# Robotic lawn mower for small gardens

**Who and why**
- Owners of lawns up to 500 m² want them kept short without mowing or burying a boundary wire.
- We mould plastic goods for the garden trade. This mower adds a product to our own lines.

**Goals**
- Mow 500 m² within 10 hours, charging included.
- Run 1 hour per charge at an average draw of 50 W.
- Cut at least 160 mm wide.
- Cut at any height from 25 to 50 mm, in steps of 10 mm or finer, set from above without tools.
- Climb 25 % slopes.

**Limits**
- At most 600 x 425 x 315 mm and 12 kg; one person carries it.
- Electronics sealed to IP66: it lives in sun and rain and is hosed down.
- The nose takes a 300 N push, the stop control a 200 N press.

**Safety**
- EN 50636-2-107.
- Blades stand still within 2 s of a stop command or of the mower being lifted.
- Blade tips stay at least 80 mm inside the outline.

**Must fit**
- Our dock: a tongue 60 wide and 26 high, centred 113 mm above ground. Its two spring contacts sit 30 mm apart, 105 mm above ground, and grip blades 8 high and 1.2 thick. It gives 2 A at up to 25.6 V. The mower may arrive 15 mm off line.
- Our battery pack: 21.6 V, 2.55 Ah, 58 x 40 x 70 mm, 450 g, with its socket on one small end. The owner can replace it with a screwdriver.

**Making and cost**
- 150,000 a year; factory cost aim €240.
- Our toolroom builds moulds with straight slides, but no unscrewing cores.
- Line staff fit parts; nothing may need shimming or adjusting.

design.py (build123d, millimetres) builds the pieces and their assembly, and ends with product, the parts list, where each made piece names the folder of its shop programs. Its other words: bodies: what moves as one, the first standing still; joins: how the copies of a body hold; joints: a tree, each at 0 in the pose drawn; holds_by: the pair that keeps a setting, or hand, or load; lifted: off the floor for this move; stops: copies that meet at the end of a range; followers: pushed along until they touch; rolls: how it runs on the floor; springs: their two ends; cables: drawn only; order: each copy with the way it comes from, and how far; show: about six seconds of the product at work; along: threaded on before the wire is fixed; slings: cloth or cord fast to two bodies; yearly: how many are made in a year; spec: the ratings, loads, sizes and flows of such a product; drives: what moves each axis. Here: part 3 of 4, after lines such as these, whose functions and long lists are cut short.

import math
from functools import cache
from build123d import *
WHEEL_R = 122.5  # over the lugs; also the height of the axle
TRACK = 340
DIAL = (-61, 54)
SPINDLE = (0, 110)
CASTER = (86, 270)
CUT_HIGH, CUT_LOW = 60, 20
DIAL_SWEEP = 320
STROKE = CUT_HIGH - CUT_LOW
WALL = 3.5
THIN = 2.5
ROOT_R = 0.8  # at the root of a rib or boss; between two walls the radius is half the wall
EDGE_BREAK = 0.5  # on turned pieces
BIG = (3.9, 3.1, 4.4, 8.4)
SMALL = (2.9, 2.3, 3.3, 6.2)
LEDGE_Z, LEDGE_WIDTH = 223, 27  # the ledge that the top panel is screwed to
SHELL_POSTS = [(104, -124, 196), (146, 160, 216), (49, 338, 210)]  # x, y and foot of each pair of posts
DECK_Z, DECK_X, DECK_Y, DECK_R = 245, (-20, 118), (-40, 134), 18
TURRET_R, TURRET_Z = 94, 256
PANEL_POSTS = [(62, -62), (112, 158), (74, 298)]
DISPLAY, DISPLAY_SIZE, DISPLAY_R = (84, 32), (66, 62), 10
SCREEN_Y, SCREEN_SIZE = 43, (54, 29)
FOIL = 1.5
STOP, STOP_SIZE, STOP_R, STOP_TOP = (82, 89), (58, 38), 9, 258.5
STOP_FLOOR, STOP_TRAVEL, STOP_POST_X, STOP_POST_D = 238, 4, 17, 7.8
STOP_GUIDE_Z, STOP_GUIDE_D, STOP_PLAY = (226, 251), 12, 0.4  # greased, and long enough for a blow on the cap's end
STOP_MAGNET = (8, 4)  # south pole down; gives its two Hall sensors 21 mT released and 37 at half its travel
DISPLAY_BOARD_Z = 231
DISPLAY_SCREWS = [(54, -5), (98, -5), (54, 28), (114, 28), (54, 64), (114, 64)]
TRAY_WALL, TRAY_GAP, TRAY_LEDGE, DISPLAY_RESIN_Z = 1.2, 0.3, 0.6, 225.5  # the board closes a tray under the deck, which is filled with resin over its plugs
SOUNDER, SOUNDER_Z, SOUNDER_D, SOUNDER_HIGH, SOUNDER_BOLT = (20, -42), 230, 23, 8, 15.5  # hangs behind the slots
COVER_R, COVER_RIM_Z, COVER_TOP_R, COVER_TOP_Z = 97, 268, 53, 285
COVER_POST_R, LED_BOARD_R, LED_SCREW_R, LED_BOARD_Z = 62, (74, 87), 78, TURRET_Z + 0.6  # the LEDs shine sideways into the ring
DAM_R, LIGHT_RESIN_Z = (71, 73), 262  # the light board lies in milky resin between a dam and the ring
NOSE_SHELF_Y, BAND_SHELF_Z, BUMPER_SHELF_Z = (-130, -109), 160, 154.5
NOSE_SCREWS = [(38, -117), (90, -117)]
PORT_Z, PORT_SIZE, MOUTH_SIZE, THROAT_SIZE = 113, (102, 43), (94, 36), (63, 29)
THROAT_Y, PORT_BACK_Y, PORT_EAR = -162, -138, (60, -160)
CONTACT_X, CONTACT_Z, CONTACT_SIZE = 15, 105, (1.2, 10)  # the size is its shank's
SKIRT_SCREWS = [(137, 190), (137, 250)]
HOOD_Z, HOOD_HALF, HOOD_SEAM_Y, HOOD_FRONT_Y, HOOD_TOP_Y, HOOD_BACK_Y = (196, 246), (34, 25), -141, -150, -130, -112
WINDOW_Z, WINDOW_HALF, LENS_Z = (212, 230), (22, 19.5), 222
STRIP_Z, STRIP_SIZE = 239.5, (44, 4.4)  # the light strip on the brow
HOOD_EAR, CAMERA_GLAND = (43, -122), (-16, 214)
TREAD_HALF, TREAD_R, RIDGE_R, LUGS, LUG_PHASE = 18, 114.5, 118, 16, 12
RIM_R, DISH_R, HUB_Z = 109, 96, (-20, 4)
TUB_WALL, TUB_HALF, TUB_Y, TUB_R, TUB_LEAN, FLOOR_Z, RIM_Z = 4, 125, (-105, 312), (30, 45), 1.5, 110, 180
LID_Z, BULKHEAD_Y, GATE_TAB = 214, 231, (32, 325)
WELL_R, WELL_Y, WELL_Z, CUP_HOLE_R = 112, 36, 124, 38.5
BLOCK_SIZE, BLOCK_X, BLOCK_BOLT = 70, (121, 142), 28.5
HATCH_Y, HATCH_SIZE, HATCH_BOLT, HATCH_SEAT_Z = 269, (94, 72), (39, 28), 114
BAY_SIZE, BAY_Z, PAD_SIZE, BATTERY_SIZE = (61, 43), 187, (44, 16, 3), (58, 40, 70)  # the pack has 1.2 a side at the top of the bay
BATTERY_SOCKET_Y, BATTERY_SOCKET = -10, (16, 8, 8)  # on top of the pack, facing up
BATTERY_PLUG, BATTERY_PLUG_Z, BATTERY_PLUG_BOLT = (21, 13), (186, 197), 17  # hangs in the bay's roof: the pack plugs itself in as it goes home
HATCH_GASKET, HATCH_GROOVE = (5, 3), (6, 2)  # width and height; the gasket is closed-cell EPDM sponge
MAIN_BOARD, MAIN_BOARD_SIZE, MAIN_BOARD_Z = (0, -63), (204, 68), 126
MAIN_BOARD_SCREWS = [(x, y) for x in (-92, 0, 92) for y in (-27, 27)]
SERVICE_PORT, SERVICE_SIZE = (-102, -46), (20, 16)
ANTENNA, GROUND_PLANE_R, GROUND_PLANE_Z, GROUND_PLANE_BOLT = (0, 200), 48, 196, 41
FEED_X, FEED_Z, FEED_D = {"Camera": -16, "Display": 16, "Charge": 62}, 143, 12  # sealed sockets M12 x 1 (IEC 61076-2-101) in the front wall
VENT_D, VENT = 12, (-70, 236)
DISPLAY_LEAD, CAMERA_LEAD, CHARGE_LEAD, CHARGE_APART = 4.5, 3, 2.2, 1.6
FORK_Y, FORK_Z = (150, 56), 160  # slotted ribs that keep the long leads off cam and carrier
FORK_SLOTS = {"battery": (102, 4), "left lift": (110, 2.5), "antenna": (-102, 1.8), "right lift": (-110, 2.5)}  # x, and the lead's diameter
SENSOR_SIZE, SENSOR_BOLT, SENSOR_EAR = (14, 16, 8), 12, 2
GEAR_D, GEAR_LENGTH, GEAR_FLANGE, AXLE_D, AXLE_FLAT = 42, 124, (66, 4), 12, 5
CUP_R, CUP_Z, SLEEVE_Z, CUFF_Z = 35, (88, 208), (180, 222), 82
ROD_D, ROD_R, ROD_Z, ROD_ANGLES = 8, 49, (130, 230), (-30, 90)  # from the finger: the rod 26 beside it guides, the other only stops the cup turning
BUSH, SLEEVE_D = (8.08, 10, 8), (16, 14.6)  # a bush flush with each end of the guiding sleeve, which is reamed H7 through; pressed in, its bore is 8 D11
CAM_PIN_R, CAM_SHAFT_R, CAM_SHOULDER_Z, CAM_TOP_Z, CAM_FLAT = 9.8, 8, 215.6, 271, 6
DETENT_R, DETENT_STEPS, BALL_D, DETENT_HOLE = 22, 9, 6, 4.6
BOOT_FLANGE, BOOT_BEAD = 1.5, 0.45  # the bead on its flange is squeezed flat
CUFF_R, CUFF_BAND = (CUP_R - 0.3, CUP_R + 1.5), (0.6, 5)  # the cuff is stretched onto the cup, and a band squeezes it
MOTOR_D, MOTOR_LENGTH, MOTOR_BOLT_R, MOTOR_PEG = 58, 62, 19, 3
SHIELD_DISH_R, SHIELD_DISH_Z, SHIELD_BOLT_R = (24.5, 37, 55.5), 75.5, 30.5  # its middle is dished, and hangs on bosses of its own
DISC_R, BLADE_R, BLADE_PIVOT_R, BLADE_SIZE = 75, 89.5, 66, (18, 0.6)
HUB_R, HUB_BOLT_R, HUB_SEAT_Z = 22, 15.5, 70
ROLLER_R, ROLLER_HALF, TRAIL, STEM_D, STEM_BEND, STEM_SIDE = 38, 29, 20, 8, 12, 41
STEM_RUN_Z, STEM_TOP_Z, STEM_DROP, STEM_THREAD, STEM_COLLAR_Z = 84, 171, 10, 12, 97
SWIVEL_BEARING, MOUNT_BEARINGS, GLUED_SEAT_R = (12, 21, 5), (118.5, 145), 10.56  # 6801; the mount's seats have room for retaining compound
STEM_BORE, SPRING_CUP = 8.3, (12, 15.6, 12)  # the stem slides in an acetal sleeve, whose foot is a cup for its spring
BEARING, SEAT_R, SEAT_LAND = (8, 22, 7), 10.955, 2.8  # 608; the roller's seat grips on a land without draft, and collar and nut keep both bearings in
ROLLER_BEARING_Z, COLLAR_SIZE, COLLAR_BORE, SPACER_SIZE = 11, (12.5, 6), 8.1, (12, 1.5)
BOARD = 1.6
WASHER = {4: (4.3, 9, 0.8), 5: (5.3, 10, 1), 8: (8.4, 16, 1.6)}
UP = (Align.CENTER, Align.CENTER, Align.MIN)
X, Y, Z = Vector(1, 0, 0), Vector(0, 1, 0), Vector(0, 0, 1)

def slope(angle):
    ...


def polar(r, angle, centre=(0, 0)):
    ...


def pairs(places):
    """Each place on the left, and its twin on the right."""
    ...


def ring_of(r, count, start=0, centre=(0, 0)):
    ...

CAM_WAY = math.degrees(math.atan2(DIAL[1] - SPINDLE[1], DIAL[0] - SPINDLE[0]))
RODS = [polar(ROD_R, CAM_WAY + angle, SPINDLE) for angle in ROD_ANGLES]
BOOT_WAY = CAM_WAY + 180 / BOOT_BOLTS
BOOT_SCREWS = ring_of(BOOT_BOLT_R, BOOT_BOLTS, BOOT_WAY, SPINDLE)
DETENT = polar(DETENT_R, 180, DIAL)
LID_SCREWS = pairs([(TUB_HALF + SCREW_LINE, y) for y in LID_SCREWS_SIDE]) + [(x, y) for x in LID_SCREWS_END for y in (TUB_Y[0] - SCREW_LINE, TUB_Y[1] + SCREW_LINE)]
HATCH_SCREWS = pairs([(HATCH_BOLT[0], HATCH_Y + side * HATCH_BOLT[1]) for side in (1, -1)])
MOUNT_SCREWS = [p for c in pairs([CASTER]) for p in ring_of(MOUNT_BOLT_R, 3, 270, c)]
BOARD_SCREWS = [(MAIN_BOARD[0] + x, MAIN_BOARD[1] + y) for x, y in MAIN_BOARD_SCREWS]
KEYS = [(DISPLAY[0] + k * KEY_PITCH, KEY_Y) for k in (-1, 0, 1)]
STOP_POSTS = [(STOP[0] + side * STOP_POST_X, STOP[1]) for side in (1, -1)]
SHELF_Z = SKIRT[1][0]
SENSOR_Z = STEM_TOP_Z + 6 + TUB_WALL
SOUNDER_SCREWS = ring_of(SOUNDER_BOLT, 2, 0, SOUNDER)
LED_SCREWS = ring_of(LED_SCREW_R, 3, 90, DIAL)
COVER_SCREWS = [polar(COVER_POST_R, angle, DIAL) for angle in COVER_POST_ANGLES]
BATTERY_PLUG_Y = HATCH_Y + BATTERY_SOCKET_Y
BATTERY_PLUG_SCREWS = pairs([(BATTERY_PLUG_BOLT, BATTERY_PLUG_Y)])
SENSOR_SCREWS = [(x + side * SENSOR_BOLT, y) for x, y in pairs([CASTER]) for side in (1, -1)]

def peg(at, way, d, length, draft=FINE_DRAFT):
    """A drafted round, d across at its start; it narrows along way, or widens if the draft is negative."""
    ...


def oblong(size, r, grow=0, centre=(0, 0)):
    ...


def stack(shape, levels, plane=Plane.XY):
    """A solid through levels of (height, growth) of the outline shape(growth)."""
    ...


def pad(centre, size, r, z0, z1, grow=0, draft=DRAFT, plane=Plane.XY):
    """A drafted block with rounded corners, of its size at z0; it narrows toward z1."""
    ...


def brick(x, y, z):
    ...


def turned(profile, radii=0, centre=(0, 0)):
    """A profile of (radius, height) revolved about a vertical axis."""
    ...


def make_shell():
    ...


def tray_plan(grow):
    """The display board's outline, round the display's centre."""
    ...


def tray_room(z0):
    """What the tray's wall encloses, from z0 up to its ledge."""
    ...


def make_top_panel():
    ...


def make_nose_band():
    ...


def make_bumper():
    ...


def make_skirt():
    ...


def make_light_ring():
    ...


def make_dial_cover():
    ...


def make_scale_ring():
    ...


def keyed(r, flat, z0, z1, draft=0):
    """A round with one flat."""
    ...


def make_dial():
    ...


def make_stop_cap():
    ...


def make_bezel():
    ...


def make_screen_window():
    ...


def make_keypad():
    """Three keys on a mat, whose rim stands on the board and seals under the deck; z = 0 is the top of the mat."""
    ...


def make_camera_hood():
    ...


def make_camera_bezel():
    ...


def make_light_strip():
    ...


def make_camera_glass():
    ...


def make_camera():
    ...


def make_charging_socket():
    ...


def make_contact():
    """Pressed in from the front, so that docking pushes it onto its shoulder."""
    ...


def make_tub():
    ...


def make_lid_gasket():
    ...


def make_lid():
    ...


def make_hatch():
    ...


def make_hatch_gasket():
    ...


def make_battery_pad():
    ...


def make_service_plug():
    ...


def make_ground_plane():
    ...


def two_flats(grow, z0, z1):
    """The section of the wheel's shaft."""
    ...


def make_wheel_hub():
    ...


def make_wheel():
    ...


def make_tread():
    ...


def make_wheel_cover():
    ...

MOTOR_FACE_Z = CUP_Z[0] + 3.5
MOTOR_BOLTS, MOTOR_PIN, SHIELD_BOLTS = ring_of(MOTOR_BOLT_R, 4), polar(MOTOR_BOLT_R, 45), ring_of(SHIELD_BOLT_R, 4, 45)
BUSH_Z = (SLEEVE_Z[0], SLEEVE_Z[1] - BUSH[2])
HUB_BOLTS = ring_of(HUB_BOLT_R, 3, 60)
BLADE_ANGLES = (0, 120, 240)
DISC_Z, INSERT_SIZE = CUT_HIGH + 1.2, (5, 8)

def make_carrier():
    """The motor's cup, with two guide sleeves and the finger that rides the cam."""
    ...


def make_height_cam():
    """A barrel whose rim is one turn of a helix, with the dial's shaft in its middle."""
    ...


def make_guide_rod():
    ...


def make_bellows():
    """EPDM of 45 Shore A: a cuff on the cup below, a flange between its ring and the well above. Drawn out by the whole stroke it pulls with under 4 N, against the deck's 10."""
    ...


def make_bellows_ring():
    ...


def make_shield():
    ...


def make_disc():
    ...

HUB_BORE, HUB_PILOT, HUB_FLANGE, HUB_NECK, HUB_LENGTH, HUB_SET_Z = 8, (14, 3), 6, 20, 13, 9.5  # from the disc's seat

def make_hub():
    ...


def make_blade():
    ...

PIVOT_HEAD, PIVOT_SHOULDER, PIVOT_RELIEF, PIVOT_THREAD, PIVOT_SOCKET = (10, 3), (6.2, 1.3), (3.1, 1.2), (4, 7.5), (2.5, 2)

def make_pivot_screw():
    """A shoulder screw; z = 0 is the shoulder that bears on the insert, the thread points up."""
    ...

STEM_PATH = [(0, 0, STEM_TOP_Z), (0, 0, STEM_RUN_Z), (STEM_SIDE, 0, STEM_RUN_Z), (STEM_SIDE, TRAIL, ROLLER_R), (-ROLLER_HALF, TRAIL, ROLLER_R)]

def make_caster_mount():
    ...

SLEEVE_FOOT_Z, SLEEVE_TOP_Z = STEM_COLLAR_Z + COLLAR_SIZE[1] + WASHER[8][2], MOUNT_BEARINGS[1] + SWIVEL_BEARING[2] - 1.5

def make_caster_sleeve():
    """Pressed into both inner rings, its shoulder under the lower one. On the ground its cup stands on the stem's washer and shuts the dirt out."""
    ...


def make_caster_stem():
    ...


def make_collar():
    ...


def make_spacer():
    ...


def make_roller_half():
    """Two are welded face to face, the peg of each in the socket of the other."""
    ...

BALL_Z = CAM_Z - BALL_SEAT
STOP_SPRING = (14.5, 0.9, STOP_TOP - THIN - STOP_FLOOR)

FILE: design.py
DETENT_WIRE, DETENT_COIL = 0.8, 5.8
DETENT_SEAT_Z = BALL_Z - math.sqrt(BALL_D ** 2 - (DETENT_COIL - 2 * DETENT_WIRE) ** 2) / 2
DETENT_SPRING = (DETENT_COIL, DETENT_WIRE, DETENT_SEAT_Z - FLOOR_Z - 1)  # only 2 longer when free, so that the ball lies in its pocket while the cam goes on
CASTER_SPRING = (11.5, 0.7, SPRING_CUP[2])  # adds 2 to 3.8 N to the caster's weight: less than its 5 N share of the tail on the steepest slope


def coil(outer, wire, fitted):
    return make_ring(outer - 2 * wire, outer, fitted)


@cache
def make_stop_spring():
    return coil(*STOP_SPRING)


@cache
def make_detent_spring():
    return coil(*DETENT_SPRING)


@cache
def make_caster_spring():
    return coil(*CASTER_SPRING)


# Circuit boards, bare

@cache
def make_main_board():
    with BuildPart() as board:
        with BuildSketch():
            RectangleRounded(*MAIN_BOARD_SIZE, 4)
            with Locations(*MAIN_BOARD_SCREWS):
                Circle(1.6, mode=Mode.SUBTRACT)
        extrude(amount=BOARD)
    return board.part


@cache
def make_display_board():
    with BuildPart() as board:
        with BuildSketch():
            add(Face(tray_plan(0)))
            with Locations(*[(x - DISPLAY[0], y - DISPLAY[1]) for x, y in DISPLAY_SCREWS]):
                Circle(1.6, mode=Mode.SUBTRACT)
        extrude(amount=BOARD)
    return board.part

@cache
def make_led_board():
    with BuildPart() as board:
        with BuildSketch():
            Circle(LED_BOARD_R[1])
            Circle(LED_BOARD_R[0], mode=Mode.SUBTRACT)
            with PolarLocations(LED_SCREW_R, 3, 90):
                Circle(1.6, mode=Mode.SUBTRACT)
        extrude(amount=BOARD)
    return board.part


# Potting resin, as it lies once it has set

def screw_head(place):
    return place * turned([(0, 0), (0.95 * SMALL[0], 0), (0.95 * SMALL[0], 0.83 * SMALL[0]), (0, 0.83 * SMALL[0])])


def make_display_resin():
    with BuildPart() as resin:
        add(tray_room(DISPLAY_RESIN_Z) & brick((-50, 50), (-50, 70), (DISPLAY_RESIN_Z, DISPLAY_BOARD_Z)))
        add([screw_head(upward((x - DISPLAY[0], y - DISPLAY[1]), DISPLAY_BOARD_Z)) for x, y in DISPLAY_SCREWS], mode=Mode.SUBTRACT)
    return resin.part


def make_light_resin():
    board_top = LED_BOARD_Z + BOARD
    with BuildPart() as resin:
        add(turned([(DAM_R[1], TURRET_Z), (COVER_R - 5.2, TURRET_Z), (COVER_R - 5.02, LIGHT_RESIN_Z), (DAM_R[1] - 0.09, LIGHT_RESIN_Z)], [ROOT_R, 0, 0, 0]))
        add(turned([(LED_BOARD_R[0], TURRET_Z), (LED_BOARD_R[1], TURRET_Z), (LED_BOARD_R[1], board_top), (LED_BOARD_R[0], board_top)]), mode=Mode.SUBTRACT)
        add([screw_head(at(p, board_top)) for p in ring_of(LED_SCREW_R, 3, 90)], mode=Mode.SUBTRACT)
    return resin.part



GEAR_BOLTS = [(i * BLOCK_BOLT, j * BLOCK_BOLT) for i in (1, -1) for j in (1, -1)]
GEAR_FACE = BLOCK_X[1] - TRACK / 2  # the flange's back, along the wheel's axis


def make_gearmotor():
    with BuildPart() as case:
        add(pad((0, 0), (GEAR_FLANGE[0],) * 2, 5, GEAR_FACE, GEAR_FACE + GEAR_FLANGE[1], draft=0))
        add(turned([(0, GEAR_FACE - GEAR_LENGTH), (GEAR_D / 2 - 3, GEAR_FACE - GEAR_LENGTH), (GEAR_D / 2 - 0.5, GEAR_FACE - GEAR_LENGTH + 3), (GEAR_D / 2 - 0.5, GEAR_FACE - 48), (GEAR_D / 2, GEAR_FACE - 48),
                    (GEAR_D / 2, GEAR_FACE + 1), (13, GEAR_FACE + 1), (13, HUB_Z[0] - 1), (0, HUB_Z[0] - 1)]))
        add([peg((*p, GEAR_FACE), Z, 4.5, GEAR_FLANGE[1], 0) for p in GEAR_BOLTS] + [peg((0, 0, GEAR_FACE - 20), Z, 15.1, 40, 0)], mode=Mode.SUBTRACT)
    return case.part


def make_gearmotor_shaft():
    """The flats end short of the steel hub's face, so that the nut clamps the hub onto the shoulder."""
    with BuildPart() as shaft:
        add([peg((0, 0, GEAR_FACE - 19.9), Z, 15, HUB_Z[0] - GEAR_FACE + 19.9, 0), two_flats(0, HUB_Z[0], HUB_Z[1] - 1), peg((0, 0, 0), Z, 8, HUB_Z[1] + 11.5, 0)])
        add(turned([(AXLE_FLAT - 0.5, HUB_Z[1] - 1), (AXLE_D / 2 + 0.5, HUB_Z[1] - 3), (AXLE_D / 2 + 0.5, HUB_Z[1] - 1)]), mode=Mode.SUBTRACT)  # lead-in
    return shaft.part


def make_cutting_motor():
    with BuildPart() as motor:
        add(turned([(0, CUP_Z[0] + 0.5), (11, CUP_Z[0] + 0.5), (11, MOTOR_FACE_Z), (MOTOR_D / 2, MOTOR_FACE_Z), (MOTOR_D / 2, MOTOR_FACE_Z + MOTOR_LENGTH), (0, MOTOR_FACE_Z + MOTOR_LENGTH)], [0, 0, 0, 0.5, 3, 0]))
        add([peg((*p, MOTOR_FACE_Z), Z, 4, 10, 0) for p in MOTOR_BOLTS] + [peg((*MOTOR_PIN, MOTOR_FACE_Z), Z, MOTOR_PEG + 0.2, 3, 0), peg((0, 0, CUP_Z[0]), Z, 10.1, 50, 0)], mode=Mode.SUBTRACT)
    return motor.part


SHAFT_END = HUB_SEAT_Z - HUB_PILOT[1] + 0.5


def make_cutting_shaft():
    with BuildPart() as shaft:
        add([peg((0, 0, HUB_SEAT_Z + HUB_LENGTH), Z, 10, CUP_Z[0] + 49.9 - HUB_SEAT_Z - HUB_LENGTH, 0), keyed(3.99, 3.5, SHAFT_END, HUB_SEAT_Z + HUB_LENGTH)])
        add(peg((0, 0, SHAFT_END), Z, 5, 11, 0), mode=Mode.SUBTRACT)
    return shaft.part


def make_block(size, r=2):
    with BuildPart() as block:
        with BuildSketch():
            RectangleRounded(*size[:2], r)
        extrude(amount=size[2])
    return block.part


def make_ring(bore, d, high):
    with BuildPart() as ring:
        Cylinder(d / 2, high, align=UP)
        if bore:
            Hole(bore / 2)
    return ring.part


def make_cuff_band():
    bore = 2 * CUFF_R[1] - 0.1
    return make_ring(bore, bore + 2 * CUFF_BAND[0], CUFF_BAND[1])


def make_battery():
    with BuildPart() as pack:
        add(make_block(BATTERY_SIZE, 8))
        with Locations((0, BATTERY_SOCKET_Y, BATTERY_SIZE[2])):
            add(make_block(BATTERY_SOCKET))
        Box(40, 15, 0.6, align=(Align.CENTER, Align.CENTER, Align.MAX))  # the strap that it is pulled out by
    return pack.part


def make_battery_plug():
    low, high = BATTERY_PLUG_Z
    with BuildPart() as plug:
        add(pad((0, 0), BATTERY_PLUG, 2, low, high, draft=0))
        with BuildSketch(Plane.XY.offset(high)):
            SlotCenterToCenter(2 * BATTERY_PLUG_BOLT, 8)
            with GridLocations(2 * BATTERY_PLUG_BOLT, 0, 2, 1):
                Circle(SMALL[2] / 2, mode=Mode.SUBTRACT)
        extrude(amount=SENSOR_EAR)
        add(stack(lambda g: oblong(BATTERY_SOCKET[:2], 2, g), [(low, 1.8), (low + 2.5, 0.2), (BATTERY_Z + BATTERY_SIZE[2] + BATTERY_SOCKET[2] + 1, 0.2)]), mode=Mode.SUBTRACT)  # its funnel finds the pack's socket
    return plug.part


FEED_LENGTH, FEED_FLANGE, FEED_BACK, FEED_SEAL = 16, (18, 4), 8, (1.5, 1.15)  # from the wall's inner face; the O-ring's cord and its groove's depth
FEED_PLUG_Z, FEED_ELBOW = (9, 22), (10, 20)  # the coupling nut's face and the elbow's axis; the elbow's diameter and length


def make_feed_socket():
    with BuildPart() as socket:
        with BuildSketch():
            RegularPolygon(FEED_FLANGE[0] / 2, 6, major_radius=False)
        extrude(amount=-FEED_FLANGE[1])
        add(turned([(0, -FEED_BACK), (FEED_D / 2, -FEED_BACK), (FEED_D / 2, FEED_LENGTH - EDGE_BREAK), (FEED_D / 2 - EDGE_BREAK, FEED_LENGTH), (0, FEED_LENGTH)]))
        add(turned([(FEED_D / 2, 0), (FEED_D / 2, -FEED_SEAL[1]), (FEED_D / 2 + 2.05, -FEED_SEAL[1]), (FEED_D / 2 + 2.05, 0)]), mode=Mode.SUBTRACT)
        add(keyed(4.2, 3.4, FEED_LENGTH - 8, FEED_LENGTH), mode=Mode.SUBTRACT)
    return socket.part


def make_feed_nut():
    with BuildPart() as nut:
        with BuildSketch():
            RegularPolygon(FEED_FLANGE[0] / 2, 6, major_radius=False)
            Circle(FEED_D / 2, mode=Mode.SUBTRACT)
        extrude(amount=3)
    return nut.part


def make_feed_plug():
    """Its lead leaves toward +y."""
    face, elbow = FEED_PLUG_Z
    with BuildPart() as plug:
        add(turned([(FEED_D / 2, face), (7.3, face), (7.3, FEED_LENGTH + 1), (6, FEED_LENGTH + 1), (6, elbow + 5.5), (0, elbow + 5.5), (0, FEED_LENGTH), (FEED_D / 2, FEED_LENGTH)], [0, 0.5, 0.5, 0, 2, 0, 0, 0]))
        add(peg((0, 0, elbow), Y, FEED_ELBOW[0] - 0.4, FEED_ELBOW[1], 3))
    return plug.part


COMPUTER_SOCKET = (24, -10, 11)  # the camera's, on top beside the fins


def make_computer():
    with BuildPart() as module:
        Box(55, 40, 6, align=UP)
        with GridLocations(5, 0, 9, 1):
            Box(1.5, 40, 20, align=UP)
        with Locations(COMPUTER_SOCKET[:2]):
            Box(4.5, 14, COMPUTER_SOCKET[2], align=UP)
    return module.part


def make_lift_sensor():
    with BuildPart() as sensor:
        add(make_block(SENSOR_SIZE))
        with BuildSketch(Plane.XY.offset(SENSOR_SIZE[2])):
            SlotCenterToCenter(2 * SENSOR_BOLT, 8)
            with GridLocations(2 * SENSOR_BOLT, 0, 2, 1):
                Circle(SMALL[2] / 2, mode=Mode.SUBTRACT)
        extrude(amount=SENSOR_EAR)
    return sensor.part


def make_loudspeaker():
    with BuildPart() as speaker:
        Cylinder(SOUNDER_D / 2, SOUNDER_HIGH, align=UP)
        with BuildSketch(Plane.XY.offset(SOUNDER_HIGH - SENSOR_EAR)):
            SlotCenterToCenter(2 * SOUNDER_BOLT, 7)
            with GridLocations(2 * SOUNDER_BOLT, 0, 2, 1):
                Circle(SMALL[2] / 2, mode=Mode.SUBTRACT)
        extrude(amount=SENSOR_EAR)
    return speaker.part


def make_vent():
    r = VENT_D / 2
    with BuildPart() as vent:
        add(turned([(r - 1.2, -2), (r - 0.4, -2), (r + 0.4, 0), (r - 0.05, 0), (r - 0.05, TUB_WALL), (r + 2.5, TUB_WALL), (r + 2.5, TUB_WALL + 3), (0, TUB_WALL + 3), (0, TUB_WALL + 1.5), (r - 1.2, TUB_WALL + 1.5)]))
    return vent.part


def make_o_ring(bore, cord=2):
    with BuildPart() as ring:
        Torus((bore + cord) / 2, cord / 2)
    return ring.part


def make_ball():
    with BuildPart() as ball:
        Sphere(BALL_D / 2)
    return ball.part


def make_tapping_screw(d, length):
    with BuildPart() as screw:
        add(turned([(0, -length), (d / 10, -length), (d / 2, 0.8 * d - length), (d / 2, 0), (0.95 * d, 0), (0.95 * d, 0.48 * d), (0.63 * d, 0.83 * d), (0, 0.83 * d)]))
        with Locations((0, 0, 0.83 * d)):
            Box(0.9 * d, 0.22 * d, 0.9 * d, mode=Mode.SUBTRACT)
            Box(0.22 * d, 0.9 * d, 0.9 * d, mode=Mode.SUBTRACT)
    return screw.part


def make_button_screw(length, d=4):
    with BuildPart() as screw:
        add(turned([(0, -length), (0.39 * d, -length), (d / 2, d / 8 - length), (d / 2, 0), (0.95 * d, 0), (0.95 * d, 0.09 * d), (0.82 * d, 0.28 * d), (0.39 * d, 0.55 * d), (0, 0.55 * d)]))
        with BuildSketch(Plane.XY.offset(0.55 * d)):
            RegularPolygon((d + 1) / 4, 6, major_radius=False)
        extrude(amount=-1.5, mode=Mode.SUBTRACT)
    return screw.part


def make_set_screw():
    with BuildPart() as screw:
        add(turned([(0, -6), (1.55, -6), (2, -5.5), (2, 0), (0, 0)]))
        with BuildSketch():
            RegularPolygon(1, 6, major_radius=False)
        extrude(amount=-2.3, mode=Mode.SUBTRACT)
    return screw.part


def make_lock_nut():
    with BuildPart() as nut:
        with BuildSketch():
            RegularPolygon(6.5, 6, major_radius=False)
        extrude(amount=6.8)
        Cylinder(6, 9.2, align=UP)
        Hole(4)
    return nut.part


def make_insert():
    with BuildPart() as insert:
        Cylinder(INSERT_SIZE[0] / 2, INSERT_SIZE[1], align=(Align.CENTER, Align.CENTER, Align.MAX))
        Hole(2)
    return insert.part


# Where the pieces stand

def at(centre, z=0, angle=0):
    return Location((*centre, z), (0, 0, angle))


def upward(centre, z):
    """A screw that is driven from below."""
    return Location((*centre, z), (180, 0, 0))


def facing(point, way):
    return Location(Plane(origin=point, z_dir=way))


SIDES = (1, -1)  # left, right
AXLES = [Location(Plane(origin=(side * TRACK / 2, 0, WHEEL_R), x_dir=Y * -side, z_dir=X * side)) for side in SIDES]
WHEELS = [axle * Rot(0, 0, -LUG_PHASE) for axle in AXLES]
CASTERS = pairs([CASTER])
ROLLERS = [Location(Plane(origin=(x, y + TRAIL, ROLLER_R), x_dir=Y, z_dir=X)) for x, y in CASTERS]
ROLLER_SEATS = [roller * Pos(0, 0, z) for roller in ROLLERS for z in (ROLLER_BEARING_Z, -ROLLER_BEARING_Z - BEARING[2])]
SWIVEL_SEATS = [at(c, z) for c in CASTERS for z in MOUNT_BEARINGS]
ROTOR = at(SPINDLE, 0, -90)
PIVOTS = [ROTOR * at(polar(BLADE_PIVOT_R, a), 0, a) for a in BLADE_ANGLES]
BATTERY_Z = HATCH_SEAT_Z + 1
COMPUTER, PATCH_SIZE = (-56, -74), (35, 35, 7)
BOARD_TOP = MAIN_BOARD_Z + BOARD
STOP_WASHER_Z, END_WASHER_Z, MOTOR_WASHER_Z = STOP_GUIDE_Z[0] - WASHER[5][2], HUB_SEAT_Z - HUB_PILOT[1] - WASHER[5][2], CUP_Z[0] - WASHER[4][2]
CAM_SEAL_Z, CAMERA_BACK_Y = CAM_SHOULDER_Z + 1.5, HOOD_FRONT_Y + 18 + BOARD
FEED_Y = TUB_Y[0] + TUB_WALL - (FEED_Z - FLOOR_Z - 1.4 * TUB_WALL) * slope(TUB_LEAN + 0.1)  # the front wall's inner face
FEED_WAY = Vector(0, -1, -slope(TUB_LEAN + 0.1)).normalized()
FEEDS = {name: Location(Plane(origin=(x, FEED_Y, FEED_Z), x_dir=X, z_dir=FEED_WAY)) for name, x in FEED_X.items()}
FEED_PLUGS = {name: place * Rot(0, 0, -90 * (name == "Charge")) for name, place in FEEDS.items()}  # two leads rise, the third leaves sideways

if __name__ == "__main__":
    screw, long_screw, small_screw = make_tapping_screw(BIG[0], 13), make_tapping_screw(BIG[0], 16), make_tapping_screw(SMALL[0], 9.5)
    nose_screw, nut, magnet, insert = make_tapping_screw(BIG[0], 22), make_lock_nut(), make_ring(0, 6, 3), make_insert()
    inner_ring, outer_ring = make_ring(BEARING[0], 12.5, BEARING[2]), make_ring(12.6, BEARING[1], BEARING[2])
    swivel_inner, swivel_outer = make_ring(SWIVEL_BEARING[0], 14.9, SWIVEL_BEARING[2]), make_ring(15, *SWIVEL_BEARING[1:])
    washers, feed_socket, feed_plug = {size: make_ring(*sizes) for size, sizes in WASHER.items()}, make_feed_socket(), make_feed_plug()
    gearmotor, gearmotor_shaft = make_gearmotor(), make_gearmotor_shaft()
    assembly = Compound(children=[
        Location() * make_tub(),  # Tub-1
        Location() * make_lid(),  # Lid-1
        Pos(0, 0, RIM_Z - 1.5) * make_lid_gasket(),  # Lid gasket-1
        *[at(p, RIM_Z + TUB_WALL) * screw for p in LID_SCREWS],  # Lid screw
        FEEDS["Camera"] * feed_socket,  # Camera socket-1
        FEEDS["Display"] * feed_socket,  # Display socket-1
        FEEDS["Charge"] * feed_socket,  # Charge socket-1
        *[place * Pos(0, 0, -FEED_SEAL[1] / 2) * make_o_ring(FEED_D, FEED_SEAL[0]) for place in FEEDS.values()],  # Socket seal
        *[place * Pos(0, 0, TUB_WALL + 0.04) * make_feed_nut() for place in FEEDS.values()],  # Socket nut
        FEED_PLUGS["Camera"] * feed_plug,  # Camera plug-1
        FEED_PLUGS["Display"] * feed_plug,  # Display plug-1
        FEED_PLUGS["Charge"] * feed_plug,  # Charge plug-1
        at(VENT, LID_Z - TUB_WALL) * make_vent(),  # Pressure vent-1
        at(ANTENNA, GROUND_PLANE_Z) * make_ground_plane(),  # Ground plane-1
        at(ANTENNA, GROUND_PLANE_Z + 1) * make_block(PATCH_SIZE),  # Satellite antenna-1
        *[upward(p, GROUND_PLANE_Z) * small_screw for p in ring_of(GROUND_PLANE_BOLT, 3, 90, ANTENNA)],  # Antenna screw
        at(MAIN_BOARD, MAIN_BOARD_Z) * make_main_board(),  # Main board-1
        at(COMPUTER, BOARD_TOP) * make_computer(),  # Vision computer-1
        *[at(p, BOARD_TOP) * small_screw for p in BOARD_SCREWS],  # Board screw
        *[at(c, SENSOR_Z) * make_lift_sensor() for c in CASTERS],  # Lift sensor
        *[at(p, SENSOR_Z + SENSOR_SIZE[2] + SENSOR_EAR) * small_screw for p in SENSOR_SCREWS],  # Sensor screw
        at((0, HATCH_Y), BATTERY_Z) * make_battery(),  # Battery-1
        at((0, HATCH_Y + 9), BATTERY_Z + BATTERY_SIZE[2]) * make_battery_pad(),  # Battery pad-1
        at((0, BATTERY_PLUG_Y)) * make_battery_plug(),  # Battery plug-1
        *[at(p, BATTERY_PLUG_Z[1] + SENSOR_EAR) * small_screw for p in BATTERY_PLUG_SCREWS],  # Plug screw
        at((0, HATCH_Y), FLOOR_Z) * make_hatch(),  # Hatch-1
        at((0, HATCH_Y), HATCH_SEAT_Z - (HATCH_GASKET[1] + HATCH_GROOVE[1]) / 2) * make_hatch_gasket(),  # Hatch gasket-1
        *[upward(p, FLOOR_Z) * screw for p in HATCH_SCREWS],  # Hatch screw
        at(SERVICE_PORT, FLOOR_Z) * make_service_plug(),  # Service plug-1

        Location() * make_shell(),  # Shell-1
        *[upward((x, y), z - WALL) * screw for x, y, z in pairs(SHELL_POSTS)],  # Shell screw
        Location() * make_top_panel(),  # Top panel-1
        *[upward(p, LEDGE_Z - WALL) * screw for p in pairs(PANEL_POSTS)],  # Panel screw
        Location() * make_nose_band(),  # Nose band-1
        Location() * make_bumper(),  # Bumper-1
        *[upward(p, BUMPER_SHELF_Z) * nose_screw for p in pairs(NOSE_SCREWS)],  # Nose screw
        Location() * make_charging_socket(),  # Charging socket-1
        *[Location(Plane(origin=(x - CONTACT_SIZE[0] / 2, PORT_BACK_Y, CONTACT_Z), x_dir=Y, z_dir=X)) * make_contact() for x in (CONTACT_X, -CONTACT_X)],  # Charging contact
        *[facing((x, y + WALL, PORT_Z), Y) * small_screw for x, y in pairs([PORT_EAR])],  # Socket screw
        Location() * make_skirt(),  # Skirt-1
        *[upward(p, SHELF_Z - WALL) * long_screw for p in pairs(SKIRT_SCREWS)],  # Skirt screw
        Location() * make_camera_hood(),  # Camera hood-1
        Location() * make_camera_bezel(),  # Camera bezel-1
        Location() * make_camera_glass(),  # Camera glass-1
        Location(Plane(origin=(0, HOOD_FRONT_Y + FOIL, STRIP_Z), x_dir=X, z_dir=-Y)) * make_light_strip(),  # Light strip-1
        Location() * make_camera(),  # Camera-1
        *[facing((x, CAMERA_BACK_Y, WINDOW_Z[0] - 7), Y) * small_screw for x in (10, -10)],  # Camera screw
        *[upward(p, HOOD_Z[0]) * small_screw for p in pairs([HOOD_EAR])],  # Hood screw

        at(DISPLAY, DECK_Z) * make_bezel(),  # Display bezel-1
        at((DISPLAY[0], SCREEN_Y), DECK_Z) * make_screen_window(),  # Display window-1
        at(KEYS[1], DECK_Z - THIN) * make_keypad(),  # Keypad-1
        at(DISPLAY, DISPLAY_BOARD_Z) * make_display_board(),  # Display board-1
        *[upward(p, DISPLAY_BOARD_Z) * small_screw for p in DISPLAY_SCREWS],  # Display screw
        at(DISPLAY) * make_display_resin(),  # Display resin-1
        at(SOUNDER, SOUNDER_Z - SOUNDER_HIGH) * make_loudspeaker(),  # Loudspeaker-1
        *[upward(p, SOUNDER_Z - SENSOR_EAR) * small_screw for p in SOUNDER_SCREWS],  # Speaker screw
        at(STOP) * make_stop_cap(),  # Stop cap-1
        at(STOP, STOP_FLOOR + STOP_TRAVEL + 0.5) * make_ring(0, *STOP_MAGNET),  # Stop magnet-1
        *[at(p, STOP_FLOOR) * make_stop_spring() for p in STOP_POSTS],  # Stop spring
        *[at(p, STOP_WASHER_Z) * washers[5] for p in STOP_POSTS],  # Stop washer
        *[upward(p, STOP_WASHER_Z) * screw for p in STOP_POSTS],  # Stop screw
        at(DIAL, LED_BOARD_Z) * make_led_board(),  # Light board-1
        *[at(p, LED_BOARD_Z + BOARD) * small_screw for p in LED_SCREWS],  # Light screw
        at(DIAL) * make_light_resin(),  # Light resin-1
        at(DIAL) * make_light_ring(),  # Light ring-1
        at(DIAL) * make_dial_cover(),  # Dial cover-1
        *[upward(p, TURRET_Z - THIN) * screw for p in COVER_SCREWS],  # Cover screw
        at(DIAL) * make_scale_ring(),  # Scale ring-1
        at(DIAL) * make_dial(),  # Dial-1

        at(DIAL, 0, CAM_WAY + 180) * make_height_cam(),  # Height cam-1
        at(DIAL, CAM_SEAL_Z) * make_o_ring(16),  # Cam seal-1
        at(DETENT, BALL_Z) * make_ball(),  # Detent ball-1
        at(DETENT, FLOOR_Z + 1) * make_detent_spring(),  # Detent spring-1
        *[at(p, ROD_Z[0]) * make_guide_rod() for p in RODS],  # Guide rod
        at(SPINDLE) * make_carrier(),  # Motor carrier-1
        *[at(RODS[0], z) * make_ring(*BUSH) for z in BUSH_Z],  # Guide bush
        at(SPINDLE) * make_cutting_motor(),  # Cutting motor-1
        at(SPINDLE, MOTOR_FACE_Z - 0.75) * make_o_ring(50),  # Motor seal-1
        *[at(SPINDLE) * at(p, MOTOR_WASHER_Z) * washers[4] for p in MOTOR_BOLTS],  # Motor washer
        *[at(SPINDLE) * upward(p, MOTOR_WASHER_Z) * make_button_screw(12) for p in MOTOR_BOLTS],  # Motor screw
        at(SPINDLE) * make_bellows(),  # Bellows-1
        at(SPINDLE, CUFF_Z + 0.8) * make_cuff_band(),  # Bellows clamp-1
        at(SPINDLE, 0, BOOT_WAY) * make_bellows_ring(),  # Bellows ring-1
        *[upward(p, WELL_Z - BOOT_FLANGE - WALL) * screw for p in BOOT_SCREWS],  # Bellows screw
        at(SPINDLE) * make_shield(),  # Blade shield-1
        *[at(SPINDLE) * upward(p, SHIELD_DISH_Z) * screw for p in SHIELD_BOLTS],  # Shield screw
        ROTOR * make_cutting_shaft(),  # Cutting shaft-1
        ROTOR * Pos(0, 0, HUB_SEAT_Z) * make_hub(),  # Disc hub-1
        ROTOR * facing((HUB_NECK / 2 - 0.5, 0, HUB_SEAT_Z + HUB_SET_Z), X) * make_set_screw(),  # Set screw-1
        at(SPINDLE, END_WASHER_Z) * washers[5],  # Hub washer-1
        upward(SPINDLE, END_WASHER_Z) * make_button_screw(10, 5),  # Hub screw-1
        ROTOR * make_disc(),  # Cutting disc-1
        *[ROTOR * upward(p, HUB_SEAT_Z - WALL) * make_button_screw(8) for p in HUB_BOLTS],  # Disc screw
        *[pivot * upward((0, 0), DISC_Z) * insert for pivot in PIVOTS],  # Insert
        *[pivot * Pos(0, 0, CUT_HIGH) * make_blade() for pivot in PIVOTS],  # Blade
        *[pivot * Pos(0, 0, DISC_Z) * make_pivot_screw() for pivot in PIVOTS],  # Pivot screw

        *[axle * gearmotor for axle in AXLES],  # Gearmotor
        *[axle * Pos(0, 0, GEAR_FACE - 0.75) * make_o_ring(GEAR_D) for axle in AXLES],  # Gearmotor seal
        *[axle * at(p, GEAR_FACE + GEAR_FLANGE[1]) * long_screw for axle in AXLES for p in GEAR_BOLTS],  # Gearmotor screw
        *[wheel * gearmotor_shaft for wheel in WHEELS],  # Wheel shaft
        *[wheel * make_wheel_hub() for wheel in WHEELS],  # Wheel hub
        *[wheel * make_wheel() for wheel in WHEELS],  # Wheel
        *[wheel * make_tread() for wheel in WHEELS],  # Tread
        *[wheel * Pos(0, 0, HUB_Z[1]) * washers[8] for wheel in WHEELS],  # Wheel washer
        *[wheel * Pos(0, 0, HUB_Z[1] + WASHER[8][2]) * nut for wheel in WHEELS],  # Wheel nut
        *[wheel * make_wheel_cover() for wheel in WHEELS],  # Wheel cover

        *[at(c) * make_caster_mount() for c in CASTERS],  # Caster mount
        *[upward(p, FLOOR_Z - WALL) * screw for p in MOUNT_SCREWS],  # Mount screw
        *[seat * swivel_outer for seat in SWIVEL_SEATS],  # Swivel bearing outer ring
        *[seat * swivel_inner for seat in SWIVEL_SEATS],  # Swivel bearing inner ring
        *[at(c) * make_caster_sleeve() for c in CASTERS],  # Caster sleeve
        *[at(c, SLEEVE_FOOT_Z) * make_caster_spring() for c in CASTERS],  # Caster spring
        *[at(c, SLEEVE_FOOT_Z - WASHER[8][2]) * washers[8] for c in CASTERS],  # Stem washer
        *[at(c) * make_caster_stem() for c in CASTERS],  # Caster stem
        *[place * make_collar() for c, roller in zip(CASTERS, ROLLERS) for place in (at(c, STEM_COLLAR_Z), roller * Pos(0, 0, ROLLER_BEARING_Z + BEARING[2]))],  # Collar
        *[at(c, MOUNT_BEARINGS[1] + SWIVEL_BEARING[2] + STEM_DROP) * nut for c in CASTERS],  # Stem nut
        *[at(c, STEM_TOP_Z) * magnet for c in CASTERS],  # Lift magnet
        *[seat * outer_ring for seat in ROLLER_SEATS],  # Roller bearing outer ring
        *[seat * inner_ring for seat in ROLLER_SEATS],  # Roller bearing inner ring
        *[roller * Pos(0, 0, -ROLLER_BEARING_Z) * make_spacer() for roller in ROLLERS],  # Spacer
        *[roller * Rot(0, turn, 0) * make_roller_half() for roller in ROLLERS for turn in (0, 180)],  # Roller half
        *[roller * upward((0, 0), -ROLLER_BEARING_Z - BEARING[2]) * nut for roller in ROLLERS],  # Roller nut
    ])


def made(name, material, finish, **more):
    return {name: {"folder": name.lower().replace(" ", "_"), "material": material, "finish": finish, **more}}


def bought(what, *names, **more):
    return {name: {"bought": what, **more} for name in names}


def stainless(what, *names):
    return bought(what, *names, finish="stainless steel", material="stainless steel 304")


def thread(male, d, pitch, start, end):
    return {"male": male, "d": d, "pitch": pitch, "from": list(start), "to": list(end)}


def copies(name, count, first=1):
    return [f"{name}-{k}" for k in range(first, first + count)]


def put(what, way=None, travel=0):
    return {"put": [what] if isinstance(what, str) else what, **({"from": list(way), "travel": travel} if way else {})}


def poured(copy):
    return {"put": [copy], "in_place": "poured"}


def lead(d, *points, finish="black rubber"):
    """A cable through (body, point, direction); the body is the frame where none is named."""
    return {"d": d, "finish": finish, "through": [[p[0], list(p[1]), list(p[2])] if len(p) == 3 else ["frame", list(p[0]), list(p[1])] for p in points]}


GREY, SILVER, BLACK, GLOSS = "#8d929d plastic", "#9aa0ac paint", "#1c1c1d plastic", "#0b0b0c paint"
ABOVE, BELOW, AHEAD, BEHIND, LEFT, RIGHT = (0, 0, 1), (0, 0, -1), (0, -1, 0), (0, 1, 0), (1, 0, 0), (-1, 0, 0)
NAMES = {1: "left", 2: "right"}
OUT = {1: LEFT, 2: RIGHT}
FEED_POLES = {"Camera": "8-pole X", "Display": "12-pole A", "Charge": "4-pole T"}  # coded so that no two can be swapped
GEARMOTOR = "brushless gear motor 24 V 20 W, 42 mm, geared 80:1, with Hall sensors, lip seal and spring-applied brake that holds 2.5 N m at the output and stays open on 1.5 W"
CUTTING_MOTOR = "brushless motor 21.6 V 50 W 2800 rpm, 58 mm, with Hall sensors and lip seal"

# Sockets on the main board, and where a lead leaves their plugs
PLUGS = {"left": (74, -36), "right": (-70, -36), "cutter": (30, -36), "battery": (-18, -36), "charge": (94, -50), "display": (74, -92), "left lift": (97, -78), "right lift": (97, -66), "antenna": (-22, -66)}
PLUG_Z = BOARD_TOP + 6
DISPLAY_PLUGS = {"main": (DISPLAY[0], 8), "light": (58, 45), "speaker": (60, 8)}
LIGHT_PLUG = polar(LED_SCREW_R, 0, DIAL)


def plugged(name, dy=0):
    x, y = PLUGS[name]
    return ((x, y + dy, PLUG_Z + 16), BELOW), ((x, y + dy, PLUG_Z), BELOW)

def forked(name):
    return [((FORK_SLOTS[name][0], y, FORK_Z), AHEAD) for y in FORK_Y]


def fed(name, shift=0):
    """Where the pigtail leaves a socket, inside the tub."""
    return (FEED_X[name] + shift, FEED_Y + FEED_BACK, FEED_Z), BEHIND


def elbow(name, shift=0):
    """Where the lead leaves a socket's plug, outside."""
    root, end = ((FEED_PLUGS[name] * Pos(0, y, FEED_PLUG_Z[1] + shift)).position for y in (0, FEED_ELBOW[1]))
    return tuple(round(v, 1) for v in end), tuple(round(v) for v in (end - root).normalized())


def charge_leads(side):
    x, shift, finish = side * CONTACT_X, side * CHARGE_APART, "red rubber" if side > 0 else "black rubber"
    return [lead(CHARGE_LEAD, elbow("Charge", shift), ((97, -126 - shift, 126), BELOW), ((76, -124 - shift, 105 + shift), RIGHT), ((x + 24, -114 - 2 * shift, 99 + shift), (-1, 0.5, 0)), ((x + 10, -108, 103), (-1, 0, 0.2)),
                 ((x, PORT_BACK_Y + 18, CONTACT_Z), AHEAD), finish=finish),
            lead(CHARGE_LEAD, fed("Charge", shift), ((66 + shift, -70, 148), (0.4, 1, 0.3)), ((82, -50 - shift, 161), LEFT), *plugged("charge", -shift), finish=finish)]


def caster_steps(n):
    stem, (high, low) = f"Caster stem-{n}", (2 * n, 2 * n - 1)
    bearing = lambda name, k: [f"{name} bearing outer ring-{k}", f"{name} bearing inner ring-{k}"]
    return [{"group": f"stem {n}", "steps": [put(stem), put(f"Collar-{low}", ABOVE, 80), put(f"Collar-{high}", RIGHT, 60), put(f"Stem washer-{n}", ABOVE, 75), put(f"Caster spring-{n}", ABOVE, 75)]},
            {"group": f"caster {n}", "steps": [put(f"Caster mount-{n}"), put(bearing("Swivel", low), BELOW, 25), put(bearing("Swivel", high), ABOVE, 15), put(f"Caster sleeve-{n}", BELOW, 50), put(f"@stem {n}", BELOW, 75),
                                              put(f"Stem nut-{n}", ABOVE, 20), put(f"Lift magnet-{n}", ABOVE, 10)]},
            put(f"@caster {n}", BELOW, 70), put(copies("Mount screw", 3, 3 * n - 2), BELOW, 20),
            {"group": f"roller {n}", "steps": [put(f"Roller half-{low}"), put(f"Roller half-{high}", RIGHT, 20), put(bearing("Roller", low), LEFT, 25), put(f"Spacer-{n}", RIGHT, 45), put(bearing("Roller", high), RIGHT, 25)]},
            put(f"@roller {n}", RIGHT, 62), put(f"Roller nut-{n}", RIGHT, 20)]


def wheel_steps(n):
    return [{"group": f"wheel {n}", "steps": [put(f"Wheel hub-{n}"), put(f"Wheel-{n}", OUT[n], 60), poured(f"Tread-{n}")]}, put(f"@wheel {n}", OUT[n], 60), put(f"Wheel washer-{n}", OUT[n], 25), put(f"Wheel nut-{n}", OUT[n], 25),
            put(f"Wheel cover-{n}", OUT[n], 30)]


product = {
    "name": "Robot lawn mower",
    "yearly": 150000,
    "pieces": {
        **made("Shell", "ASA", GREY), **made("Nose band", "ASA", GREY), **made("Top panel", "ASA", GLOSS), **made("Bumper", "PP", BLACK), **made("Skirt", "PP", BLACK),
        **made("Tub", "PP-GF30", BLACK), **made("Lid", "PP-GF30", BLACK), **made("Hatch", "PP-GF30", BLACK),
        **made("Lid gasket", "silicone", "grey rubber"), **made("Hatch gasket", "foam", "black rubber"), **made("Service plug", "rubber EPDM", "#f24e0c rubber"), **made("Battery pad", "foam", "black rubber"),
        **made("Ground plane", "galvanised steel DX51D", "zinc steel"), **made("Charging socket", "PA6-GF30", BLACK), **made("Charging contact", "phosphor bronze", "nickel"),
        **made("Camera hood", "ASA", GREY), **made("Camera bezel", "ASA", GREY), **made("Light strip", "PC", "white plastic"), **made("Display bezel", "PC", "#161617 plastic"), **made("Display window", "PC", "#34373b plastic"),
        **made("Keypad", "silicone", "#1c1c1d rubber"), **made("Stop cap", "ABS", "#d9202c plastic"), **made("Stop spring", "stainless steel 304", "stainless steel"),
        **made("Light ring", "PC", "#2f6bff plastic"),
        **made("Dial cover", "ABS", SILVER), **made("Scale ring", "ABS", "#101011 plastic"), **made("Dial", "ABS", "#101011 plastic"),
        **made("Height cam", "acetal (POM)", "white plastic"), **made("Detent spring", "stainless steel 304", "stainless steel"),
        **made("Motor carrier", "PA6-GF30", BLACK), **made("Bellows", "rubber EPDM", "black rubber"), **made("Bellows ring", "PA6-GF30", BLACK), **made("Blade shield", "PP", BLACK),
        **made("Disc hub", "aluminium 6061-T6", "aluminium", threads=[thread(False, 4, 0.7, (*p, 0), (*p, HUB_FLANGE)) for p in HUB_BOLTS] + [thread(False, 4, 0.7, (HUB_NECK / 2, 0, HUB_SET_Z), (4, 0, HUB_SET_Z))]),
        **made("Cutting disc", "PA6-GF30", BLACK), **made("Blade", "stainless steel 420", "stainless steel"),
        **made("Pivot screw", "stainless steel 304", "stainless steel", threads=[thread(True, 4, 0.7, (0, 0, PIVOT_RELIEF[1]), (0, 0, PIVOT_THREAD[1]))]),
        **made("Wheel hub", "sintered stainless steel", "stainless steel"), **made("Wheel", "PP-GF30", BLACK), **made("Tread", "TPE", "#f24e0c rubber"), **made("Wheel cover", "ASA", "#141415 plastic"),
        **made("Caster mount", "PA6-GF30", BLACK), **made("Roller half", "PP", BLACK), **made("Collar", "stainless steel 304", "stainless steel"), **made("Spacer", "aluminium 6063-T6", "aluminium"),
        **made("Caster sleeve", "acetal (POM)", BLACK), **made("Caster spring", "stainless steel 304", "stainless steel"),
        **made("Caster stem", "stainless steel 304", "stainless steel", threads=[thread(True, 8, 1.25, STEM_PATH[0], (0, 0, STEM_TOP_Z - STEM_THREAD)), thread(True, 8, 1.25, STEM_PATH[-1], (STEM_THREAD - ROLLER_HALF, TRAIL, ROLLER_R))]),
        **made("Main board", "FR4", "green plastic"), **made("Display board", "FR4", "green plastic"), **made("Light board", "FR4", "white plastic"),
        **bought(GEARMOTOR, "Gearmotor", finish="black paint", material="steel", grams=850),
        **bought(GEARMOTOR, "Wheel shaft", finish="stainless steel", material="stainless steel", grams=70, threads=[thread(True, 8, 1.25, (0, 0, HUB_Z[1] - 1), (0, 0, HUB_Z[1] + 11.5))]),
        **bought(CUTTING_MOTOR, "Cutting motor", finish="aluminium", material="aluminium", grams=600, threads=[thread(False, 4, 0.7, (*p, MOTOR_FACE_Z), (*p, MOTOR_FACE_Z + 10)) for p in MOTOR_BOLTS]),
        **bought(CUTTING_MOTOR, "Cutting shaft", finish="stainless steel", material="stainless steel", grams=36, threads=[thread(False, 5, 0.8, (0, 0, SHAFT_END), (0, 0, SHAFT_END + 11))]),
        **bought("lithium-ion battery pack 6S1P 21.6 V 2.55 Ah with protection, balancer, thermistor, keyed 4-pin socket and pull strap", "Battery", finish="#2458a6 plastic", material="PVC", grams=450),
        **bought("blind-mate 4-pin panel plug 10 A with floating contacts and lead", "Battery plug", finish=BLACK, material="PA6", grams=6),
        **bought("vision computer module 5 V 3 W with Wi-Fi, Bluetooth, camera socket and heat sink", "Vision computer", finish="aluminium", material="aluminium", grams=70),
        **bought("potted colour camera module 3.3 V with 140 degree fisheye lens, white LEDs and lead", "Camera", finish="#101011 plastic", material="FR4", grams=14),
        **bought("cover glass 1 mm, coated", "Camera glass", finish="clear", material="glass", grams=3),
        **bought("active dual-band GNSS patch antenna 35 x 35, 3.3 V", "Satellite antenna", finish="#c9b99a plastic", material="ceramic", grams=35),
        **bought("sealed Hall switch 3.3 V, on at 10 mT and off at 5, push-pull output high while on, with lead", "Lift sensor", finish=BLACK, material="PA6", grams=6),
        **bought("waterproof loudspeaker 23 mm 32 ohm 1 W", "Loudspeaker", finish=BLACK, material="ABS", grams=6),
        **bought("snap-in pressure vent 12 mm with PTFE membrane", "Pressure vent", finish=BLACK, material="PA6", grams=0.8),
        **{f"{name} socket": {"bought": f"rear-mounted panel socket M12 x 1, {poles}, IP67, with pigtail", "finish": "nickel", "material": "brass C360", "grams": 14, "threads": [thread(True, FEED_D, 1, (0, 0, 1), (0, 0, FEED_LENGTH))]}
           for name, poles in FEED_POLES.items()},
        **{f"{name} plug": {"bought": f"angled plug M12 x 1, {poles}, IP67, moulded onto its lead", "finish": BLACK, "material": "PA6", "grams": 10, "threads": [thread(False, FEED_D, 1, (0, 0, FEED_PLUG_Z[0]), (0, 0, FEED_LENGTH))]}
           for name, poles in FEED_POLES.items()},
        **bought("panel nut M12 x 1", "Socket nut", finish="nickel", material="brass C360", grams=4, threads=[thread(False, FEED_D, 1, (0, 0, 0), (0, 0, 3))]),
        **bought("self-lubricating polymer plain bush 8 x 10 x 8, bore D11 in a seat H7", "Guide bush", finish="#55575a plastic", material="PA6", grams=0.3),
        **bought("stepless stainless boot clamp 73 x 5 x 0.6", "Bellows clamp", finish="stainless steel", material="stainless steel 304", grams=5.5),
        **bought("black polyurethane potting resin", "Display resin", finish=BLACK, material="TPU", grams=35), **bought("milky polyurethane potting resin", "Light resin", finish="white plastic", material="TPU", grams=48),
        **stainless("TAPPING 3.9x13", "Lid screw", "Hatch screw", "Shell screw", "Panel screw", "Cover screw", "Bellows screw", "Shield screw", "Mount screw", "Stop screw"),
        **stainless("TAPPING 3.9x16", "Skirt screw", "Gearmotor screw"), **stainless("TAPPING 3.9x22", "Nose screw"),
        **stainless("TAPPING 2.9x9.5", "Antenna screw", "Speaker screw", "Board screw", "Sensor screw", "Socket screw", "Camera screw", "Hood screw", "Display screw", "Plug screw", "Light screw"),
        # These screws and the pivot screws have a thread-locking patch; the motor's take 0.6 N m, and their washers are captive
        **stainless("ISO7380 M4x12", "Motor screw"), **stainless("ISO7380 M5x10", "Hub screw"), **stainless("ISO7380 M4x8", "Disc screw"), **stainless("ISO4026 M4x6", "Set screw"),
        **stainless("ISO7089 M4", "Motor washer"), **stainless("ISO7089 M5", "Hub washer", "Stop washer"), **stainless("ISO7089 M8", "Wheel washer", "Stem washer"), **stainless("ISO7040 M8", "Wheel nut", "Stem nut", "Roller nut"),
        **{f"{use} bearing {ring} ring": {"bought": f"stainless ball bearing {size}-2RS", "finish": "stainless steel", "material": "stainless steel", "grams": grams}
           for use, size, ring, grams in (("Swivel", 6801, "outer", 4), ("Swivel", 6801, "inner", 2), ("Roller", 608, "outer", 8), ("Roller", 608, "inner", 4))},
        **bought("ORING 16x2", "Cam seal"), **bought("ORING 50x2", "Motor seal"), **bought("ORING 42x2", "Gearmotor seal"), **bought("ORING 12x1.5", "Socket seal"),
        **bought("MAGNET 8x4", "Stop magnet"), **bought("MAGNET 6x3", "Lift magnet"), **bought("BALL 6", "Detent ball"),
        **bought("ISO2338 8x100", "Guide rod"), **bought("INSERT M4x8", "Insert"),
    },
    "bodies": {
        "frame": ["Tub-1"],
        **{f"{side} wheel": [f"{name}-{n}" for name in ("Wheel shaft", "Wheel hub", "Wheel", "Tread", "Wheel washer", "Wheel nut", "Wheel cover")] for n, side in NAMES.items()},
        "dial": ["Height cam-1", "Dial-1"],
        "detent": ["Detent ball-1"],
        "deck": ["Motor carrier-1", "Cutting motor-1", "Motor seal-1", "Blade shield-1", "Bellows-1", "Bellows clamp-1", *copies("Guide bush", 2), *(copy for name in ("Motor washer", "Motor screw", "Shield screw") for copy in copies(name, 4))],
        "disc": ["Cutting shaft-1", "Disc hub-1", "Set screw-1", "Hub washer-1", "Hub screw-1", "Cutting disc-1", *copies("Disc screw", 3), *copies("Insert", 3), *copies("Pivot screw", 3)],
        **{f"blade {n}": [f"Blade-{n}"] for n in (1, 2, 3)},
        "stop button": ["Stop cap-1", "Stop magnet-1", *copies("Stop washer", 2), *copies("Stop screw", 2)],
        **{f"{side} swivel": [*copies("Swivel bearing inner ring", 2, 2 * n - 1), f"Caster sleeve-{n}"] for n, side in NAMES.items()},
        **{f"{side} caster": [*(f"{name}-{n}" for name in ("Caster stem", "Stem washer", "Stem nut", "Lift magnet", "Roller nut", "Spacer")), *copies("Collar", 2, 2 * n - 1), *copies("Roller bearing inner ring", 2, 2 * n - 1)] for n, side in NAMES.items()},
        **{f"{side} roller": [*copies("Roller half", 2, 2 * n - 1), *copies("Roller bearing outer ring", 2, 2 * n - 1)] for n, side in NAMES.items()},
    },
    "joins": [
        *[[a + "-1", b + "-1", "glue"] for a, b in (("Satellite antenna", "Ground plane"), ("Battery pad", "Battery"), ("Camera glass", "Camera bezel"), ("Display bezel", "Top panel"),
                                                  ("Display window", "Top panel"), ("Scale ring", "Dial cover"), ("Stop magnet", "Stop cap"), ("Camera bezel", "Camera hood"), ("Light strip", "Camera bezel"),
                                                  ("Display resin", "Top panel"), ("Display resin", "Display board"), ("Light resin", "Top panel"), ("Light resin", "Light ring"))],
        ["Vision computer-1", "Main board-1", "solder"],  # and bedded in adhesive
        *[[insert, "Cutting disc-1", "press"] for insert in copies("Insert", 3)],  # knurled, and pressed in hot
        ["Pressure vent-1", "Lid-1", "snap"], ["Service plug-1", "Tub-1", "snap"], ["Bellows clamp-1", "Bellows-1", "clamp"], *[[bush, "Motor carrier-1", "press"] for bush in copies("Guide bush", 2)],
        *[join for n in NAMES for join in (
            [f"Wheel-{n}", f"Wheel hub-{n}", "overmould"], [f"Tread-{n}", f"Wheel-{n}", "overmould"], [f"Wheel cover-{n}", f"Wheel-{n}", "snap"], [f"Guide rod-{n}", "Tub-1", "press"], [f"Charging contact-{n}", "Charging socket-1", "press"],
            [f"Lift magnet-{n}", f"Caster stem-{n}", "glue"], [f"Roller half-{2 * n - 1}", f"Roller half-{2 * n}", "weld"])],  # the roller's halves are welded ultrasonically
        *[join for k in (1, 2, 3, 4) for join in (
            [f"Swivel bearing outer ring-{k}", f"Caster mount-{(k + 1) // 2}", "glue"], [f"Swivel bearing inner ring-{k}", f"Caster sleeve-{(k + 1) // 2}", "press"],
            [f"Roller bearing outer ring-{k}", f"Roller half-{k}", "press"], [f"Collar-{k}", f"Caster stem-{(k + 1) // 2}", "weld"])],  # collars on the side away from their bearings
    ],
    "joints": [
        *[{"name": f"{side} wheel", "type": "hinge", "on": "frame", "moves": f"{side} wheel", "at": [OUT[n][0] * BLOCK_X[1], 0, WHEEL_R], "axis": [1, 0, 0]} for n, side in NAMES.items()],
        {"name": "dial", "type": "hinge", "on": "frame", "moves": "dial", "at": [*DIAL, LID_Z], "axis": [0, 0, 1], "range": [0, DIAL_SWEEP], "holds_by": ["Detent ball-1", "Height cam-1"]},
        {"name": "detent", "type": "slide", "on": "frame", "moves": "detent", "at": [*DETENT, BALL_Z], "axis": [0, 0, 1], "range": [-1.2, 0]},
        {"name": "cutting height", "type": "slide", "on": "frame", "moves": "deck", "at": [*SPINDLE, SLEEVE_Z[0]], "axis": [0, 0, 1], "range": [-STROKE, 0]},
        {"name": "disc", "type": "hinge", "on": "deck", "moves": "disc", "at": [*SPINDLE, MOTOR_FACE_Z], "axis": [0, 0, 1]},
        *[{"name": f"blade {n}", "type": "hinge", "on": "disc", "moves": f"blade {n}", "at": [*tuple(pivot.position)[:2], CUT_HIGH], "axis": [0, 0, 1]} for n, pivot in enumerate(PIVOTS, 1)],
        {"name": "stop button", "type": "slide", "on": "frame", "moves": "stop button", "at": [*STOP, STOP_FLOOR], "axis": [0, 0, 1], "range": [-STOP_TRAVEL, 0]},
        *[joint for (x, y), side in zip(CASTERS, NAMES.values()) for joint in (
            {"name": f"{side} swivel", "type": "hinge", "on": "frame", "moves": f"{side} swivel", "at": [x, y, FLOOR_Z], "axis": [0, 0, 1]},
            {"name": f"{side} drop", "type": "slide", "on": f"{side} swivel", "moves": f"{side} caster", "at": [x, y, FLOOR_Z], "axis": [0, 0, 1], "range": [-STEM_DROP, 0], "holds_by": "load", "lifted": True},
            {"name": f"{side} roller", "type": "hinge", "on": f"{side} caster", "moves": f"{side} roller", "at": [x, y + TRAIL, ROLLER_R], "axis": [1, 0, 0]})],
    ],
    "stops": [
        *[{"joint": "dial", "at": end, "between": ["Height cam-1", "Motor carrier-1"]} for end in (0, DIAL_SWEEP)],
        {"joint": "stop button", "at": -STOP_TRAVEL, "between": ["Stop cap-1", "Top panel-1"]}, {"joint": "stop button", "at": 0, "between": ["Stop washer-1", "Top panel-1"]},
        *[stop for n, side in NAMES.items() for stop in ({"joint": f"{side} drop", "at": 0, "between": [f"Stem washer-{n}", f"Caster sleeve-{n}"]},
                                                         {"joint": f"{side} drop", "at": -STEM_DROP, "between": [f"Stem nut-{n}", f"Swivel bearing inner ring-{2 * n}"]})],
    ],
    "followers": [{"joint": "cutting height", "between": ["Motor carrier-1", "Height cam-1"], "toward": -1}, {"joint": "detent", "between": ["Detent ball-1", "Height cam-1"], "toward": 1}],
    "springs": [{"copy": "Detent spring-1", "from": ["frame", [*DETENT, FLOOR_Z + 1]], "to": ["detent", [*DETENT, DETENT_SEAT_Z]]},
                *[{"copy": f"Caster spring-{n}", "from": [f"{side} caster", [*c, SLEEVE_FOOT_Z]], "to": [f"{side} swivel", [*c, SLEEVE_FOOT_Z + SPRING_CUP[2]]]} for (n, side), c in zip(NAMES.items(), CASTERS)],
                *[{"copy": f"Stop spring-{n}", "from": ["frame", [*p, STOP_FLOOR]], "to": ["stop button", [*p, STOP_TOP - THIN]]} for n, p in enumerate(STOP_POSTS, 1)]],
    "slings": [["Bellows-1", "frame", "deck"]],  # a rubber bellows that unfolds and is never taut
    "drives": [*[{"joint": f"{side} wheel", "by": [f"Gearmotor-{n}", f"Wheel shaft-{n}"], "rated": 2.5, "peak": 5, "speed": 228} for n, side in NAMES.items()],
               {"joint": "disc", "by": ["Cutting motor-1", "Cutting shaft-1"], "rated": 0.15, "peak": 0.35, "speed": 16800}],
    "rolls": {"along": [0, -1, 0], "wheels": [[f"{side} wheel", f"Tread-{n}"] for n, side in NAMES.items()] + [[f"{side} roller", *copies("Roller half", 2, 2 * n - 1)] for n, side in NAMES.items()]},
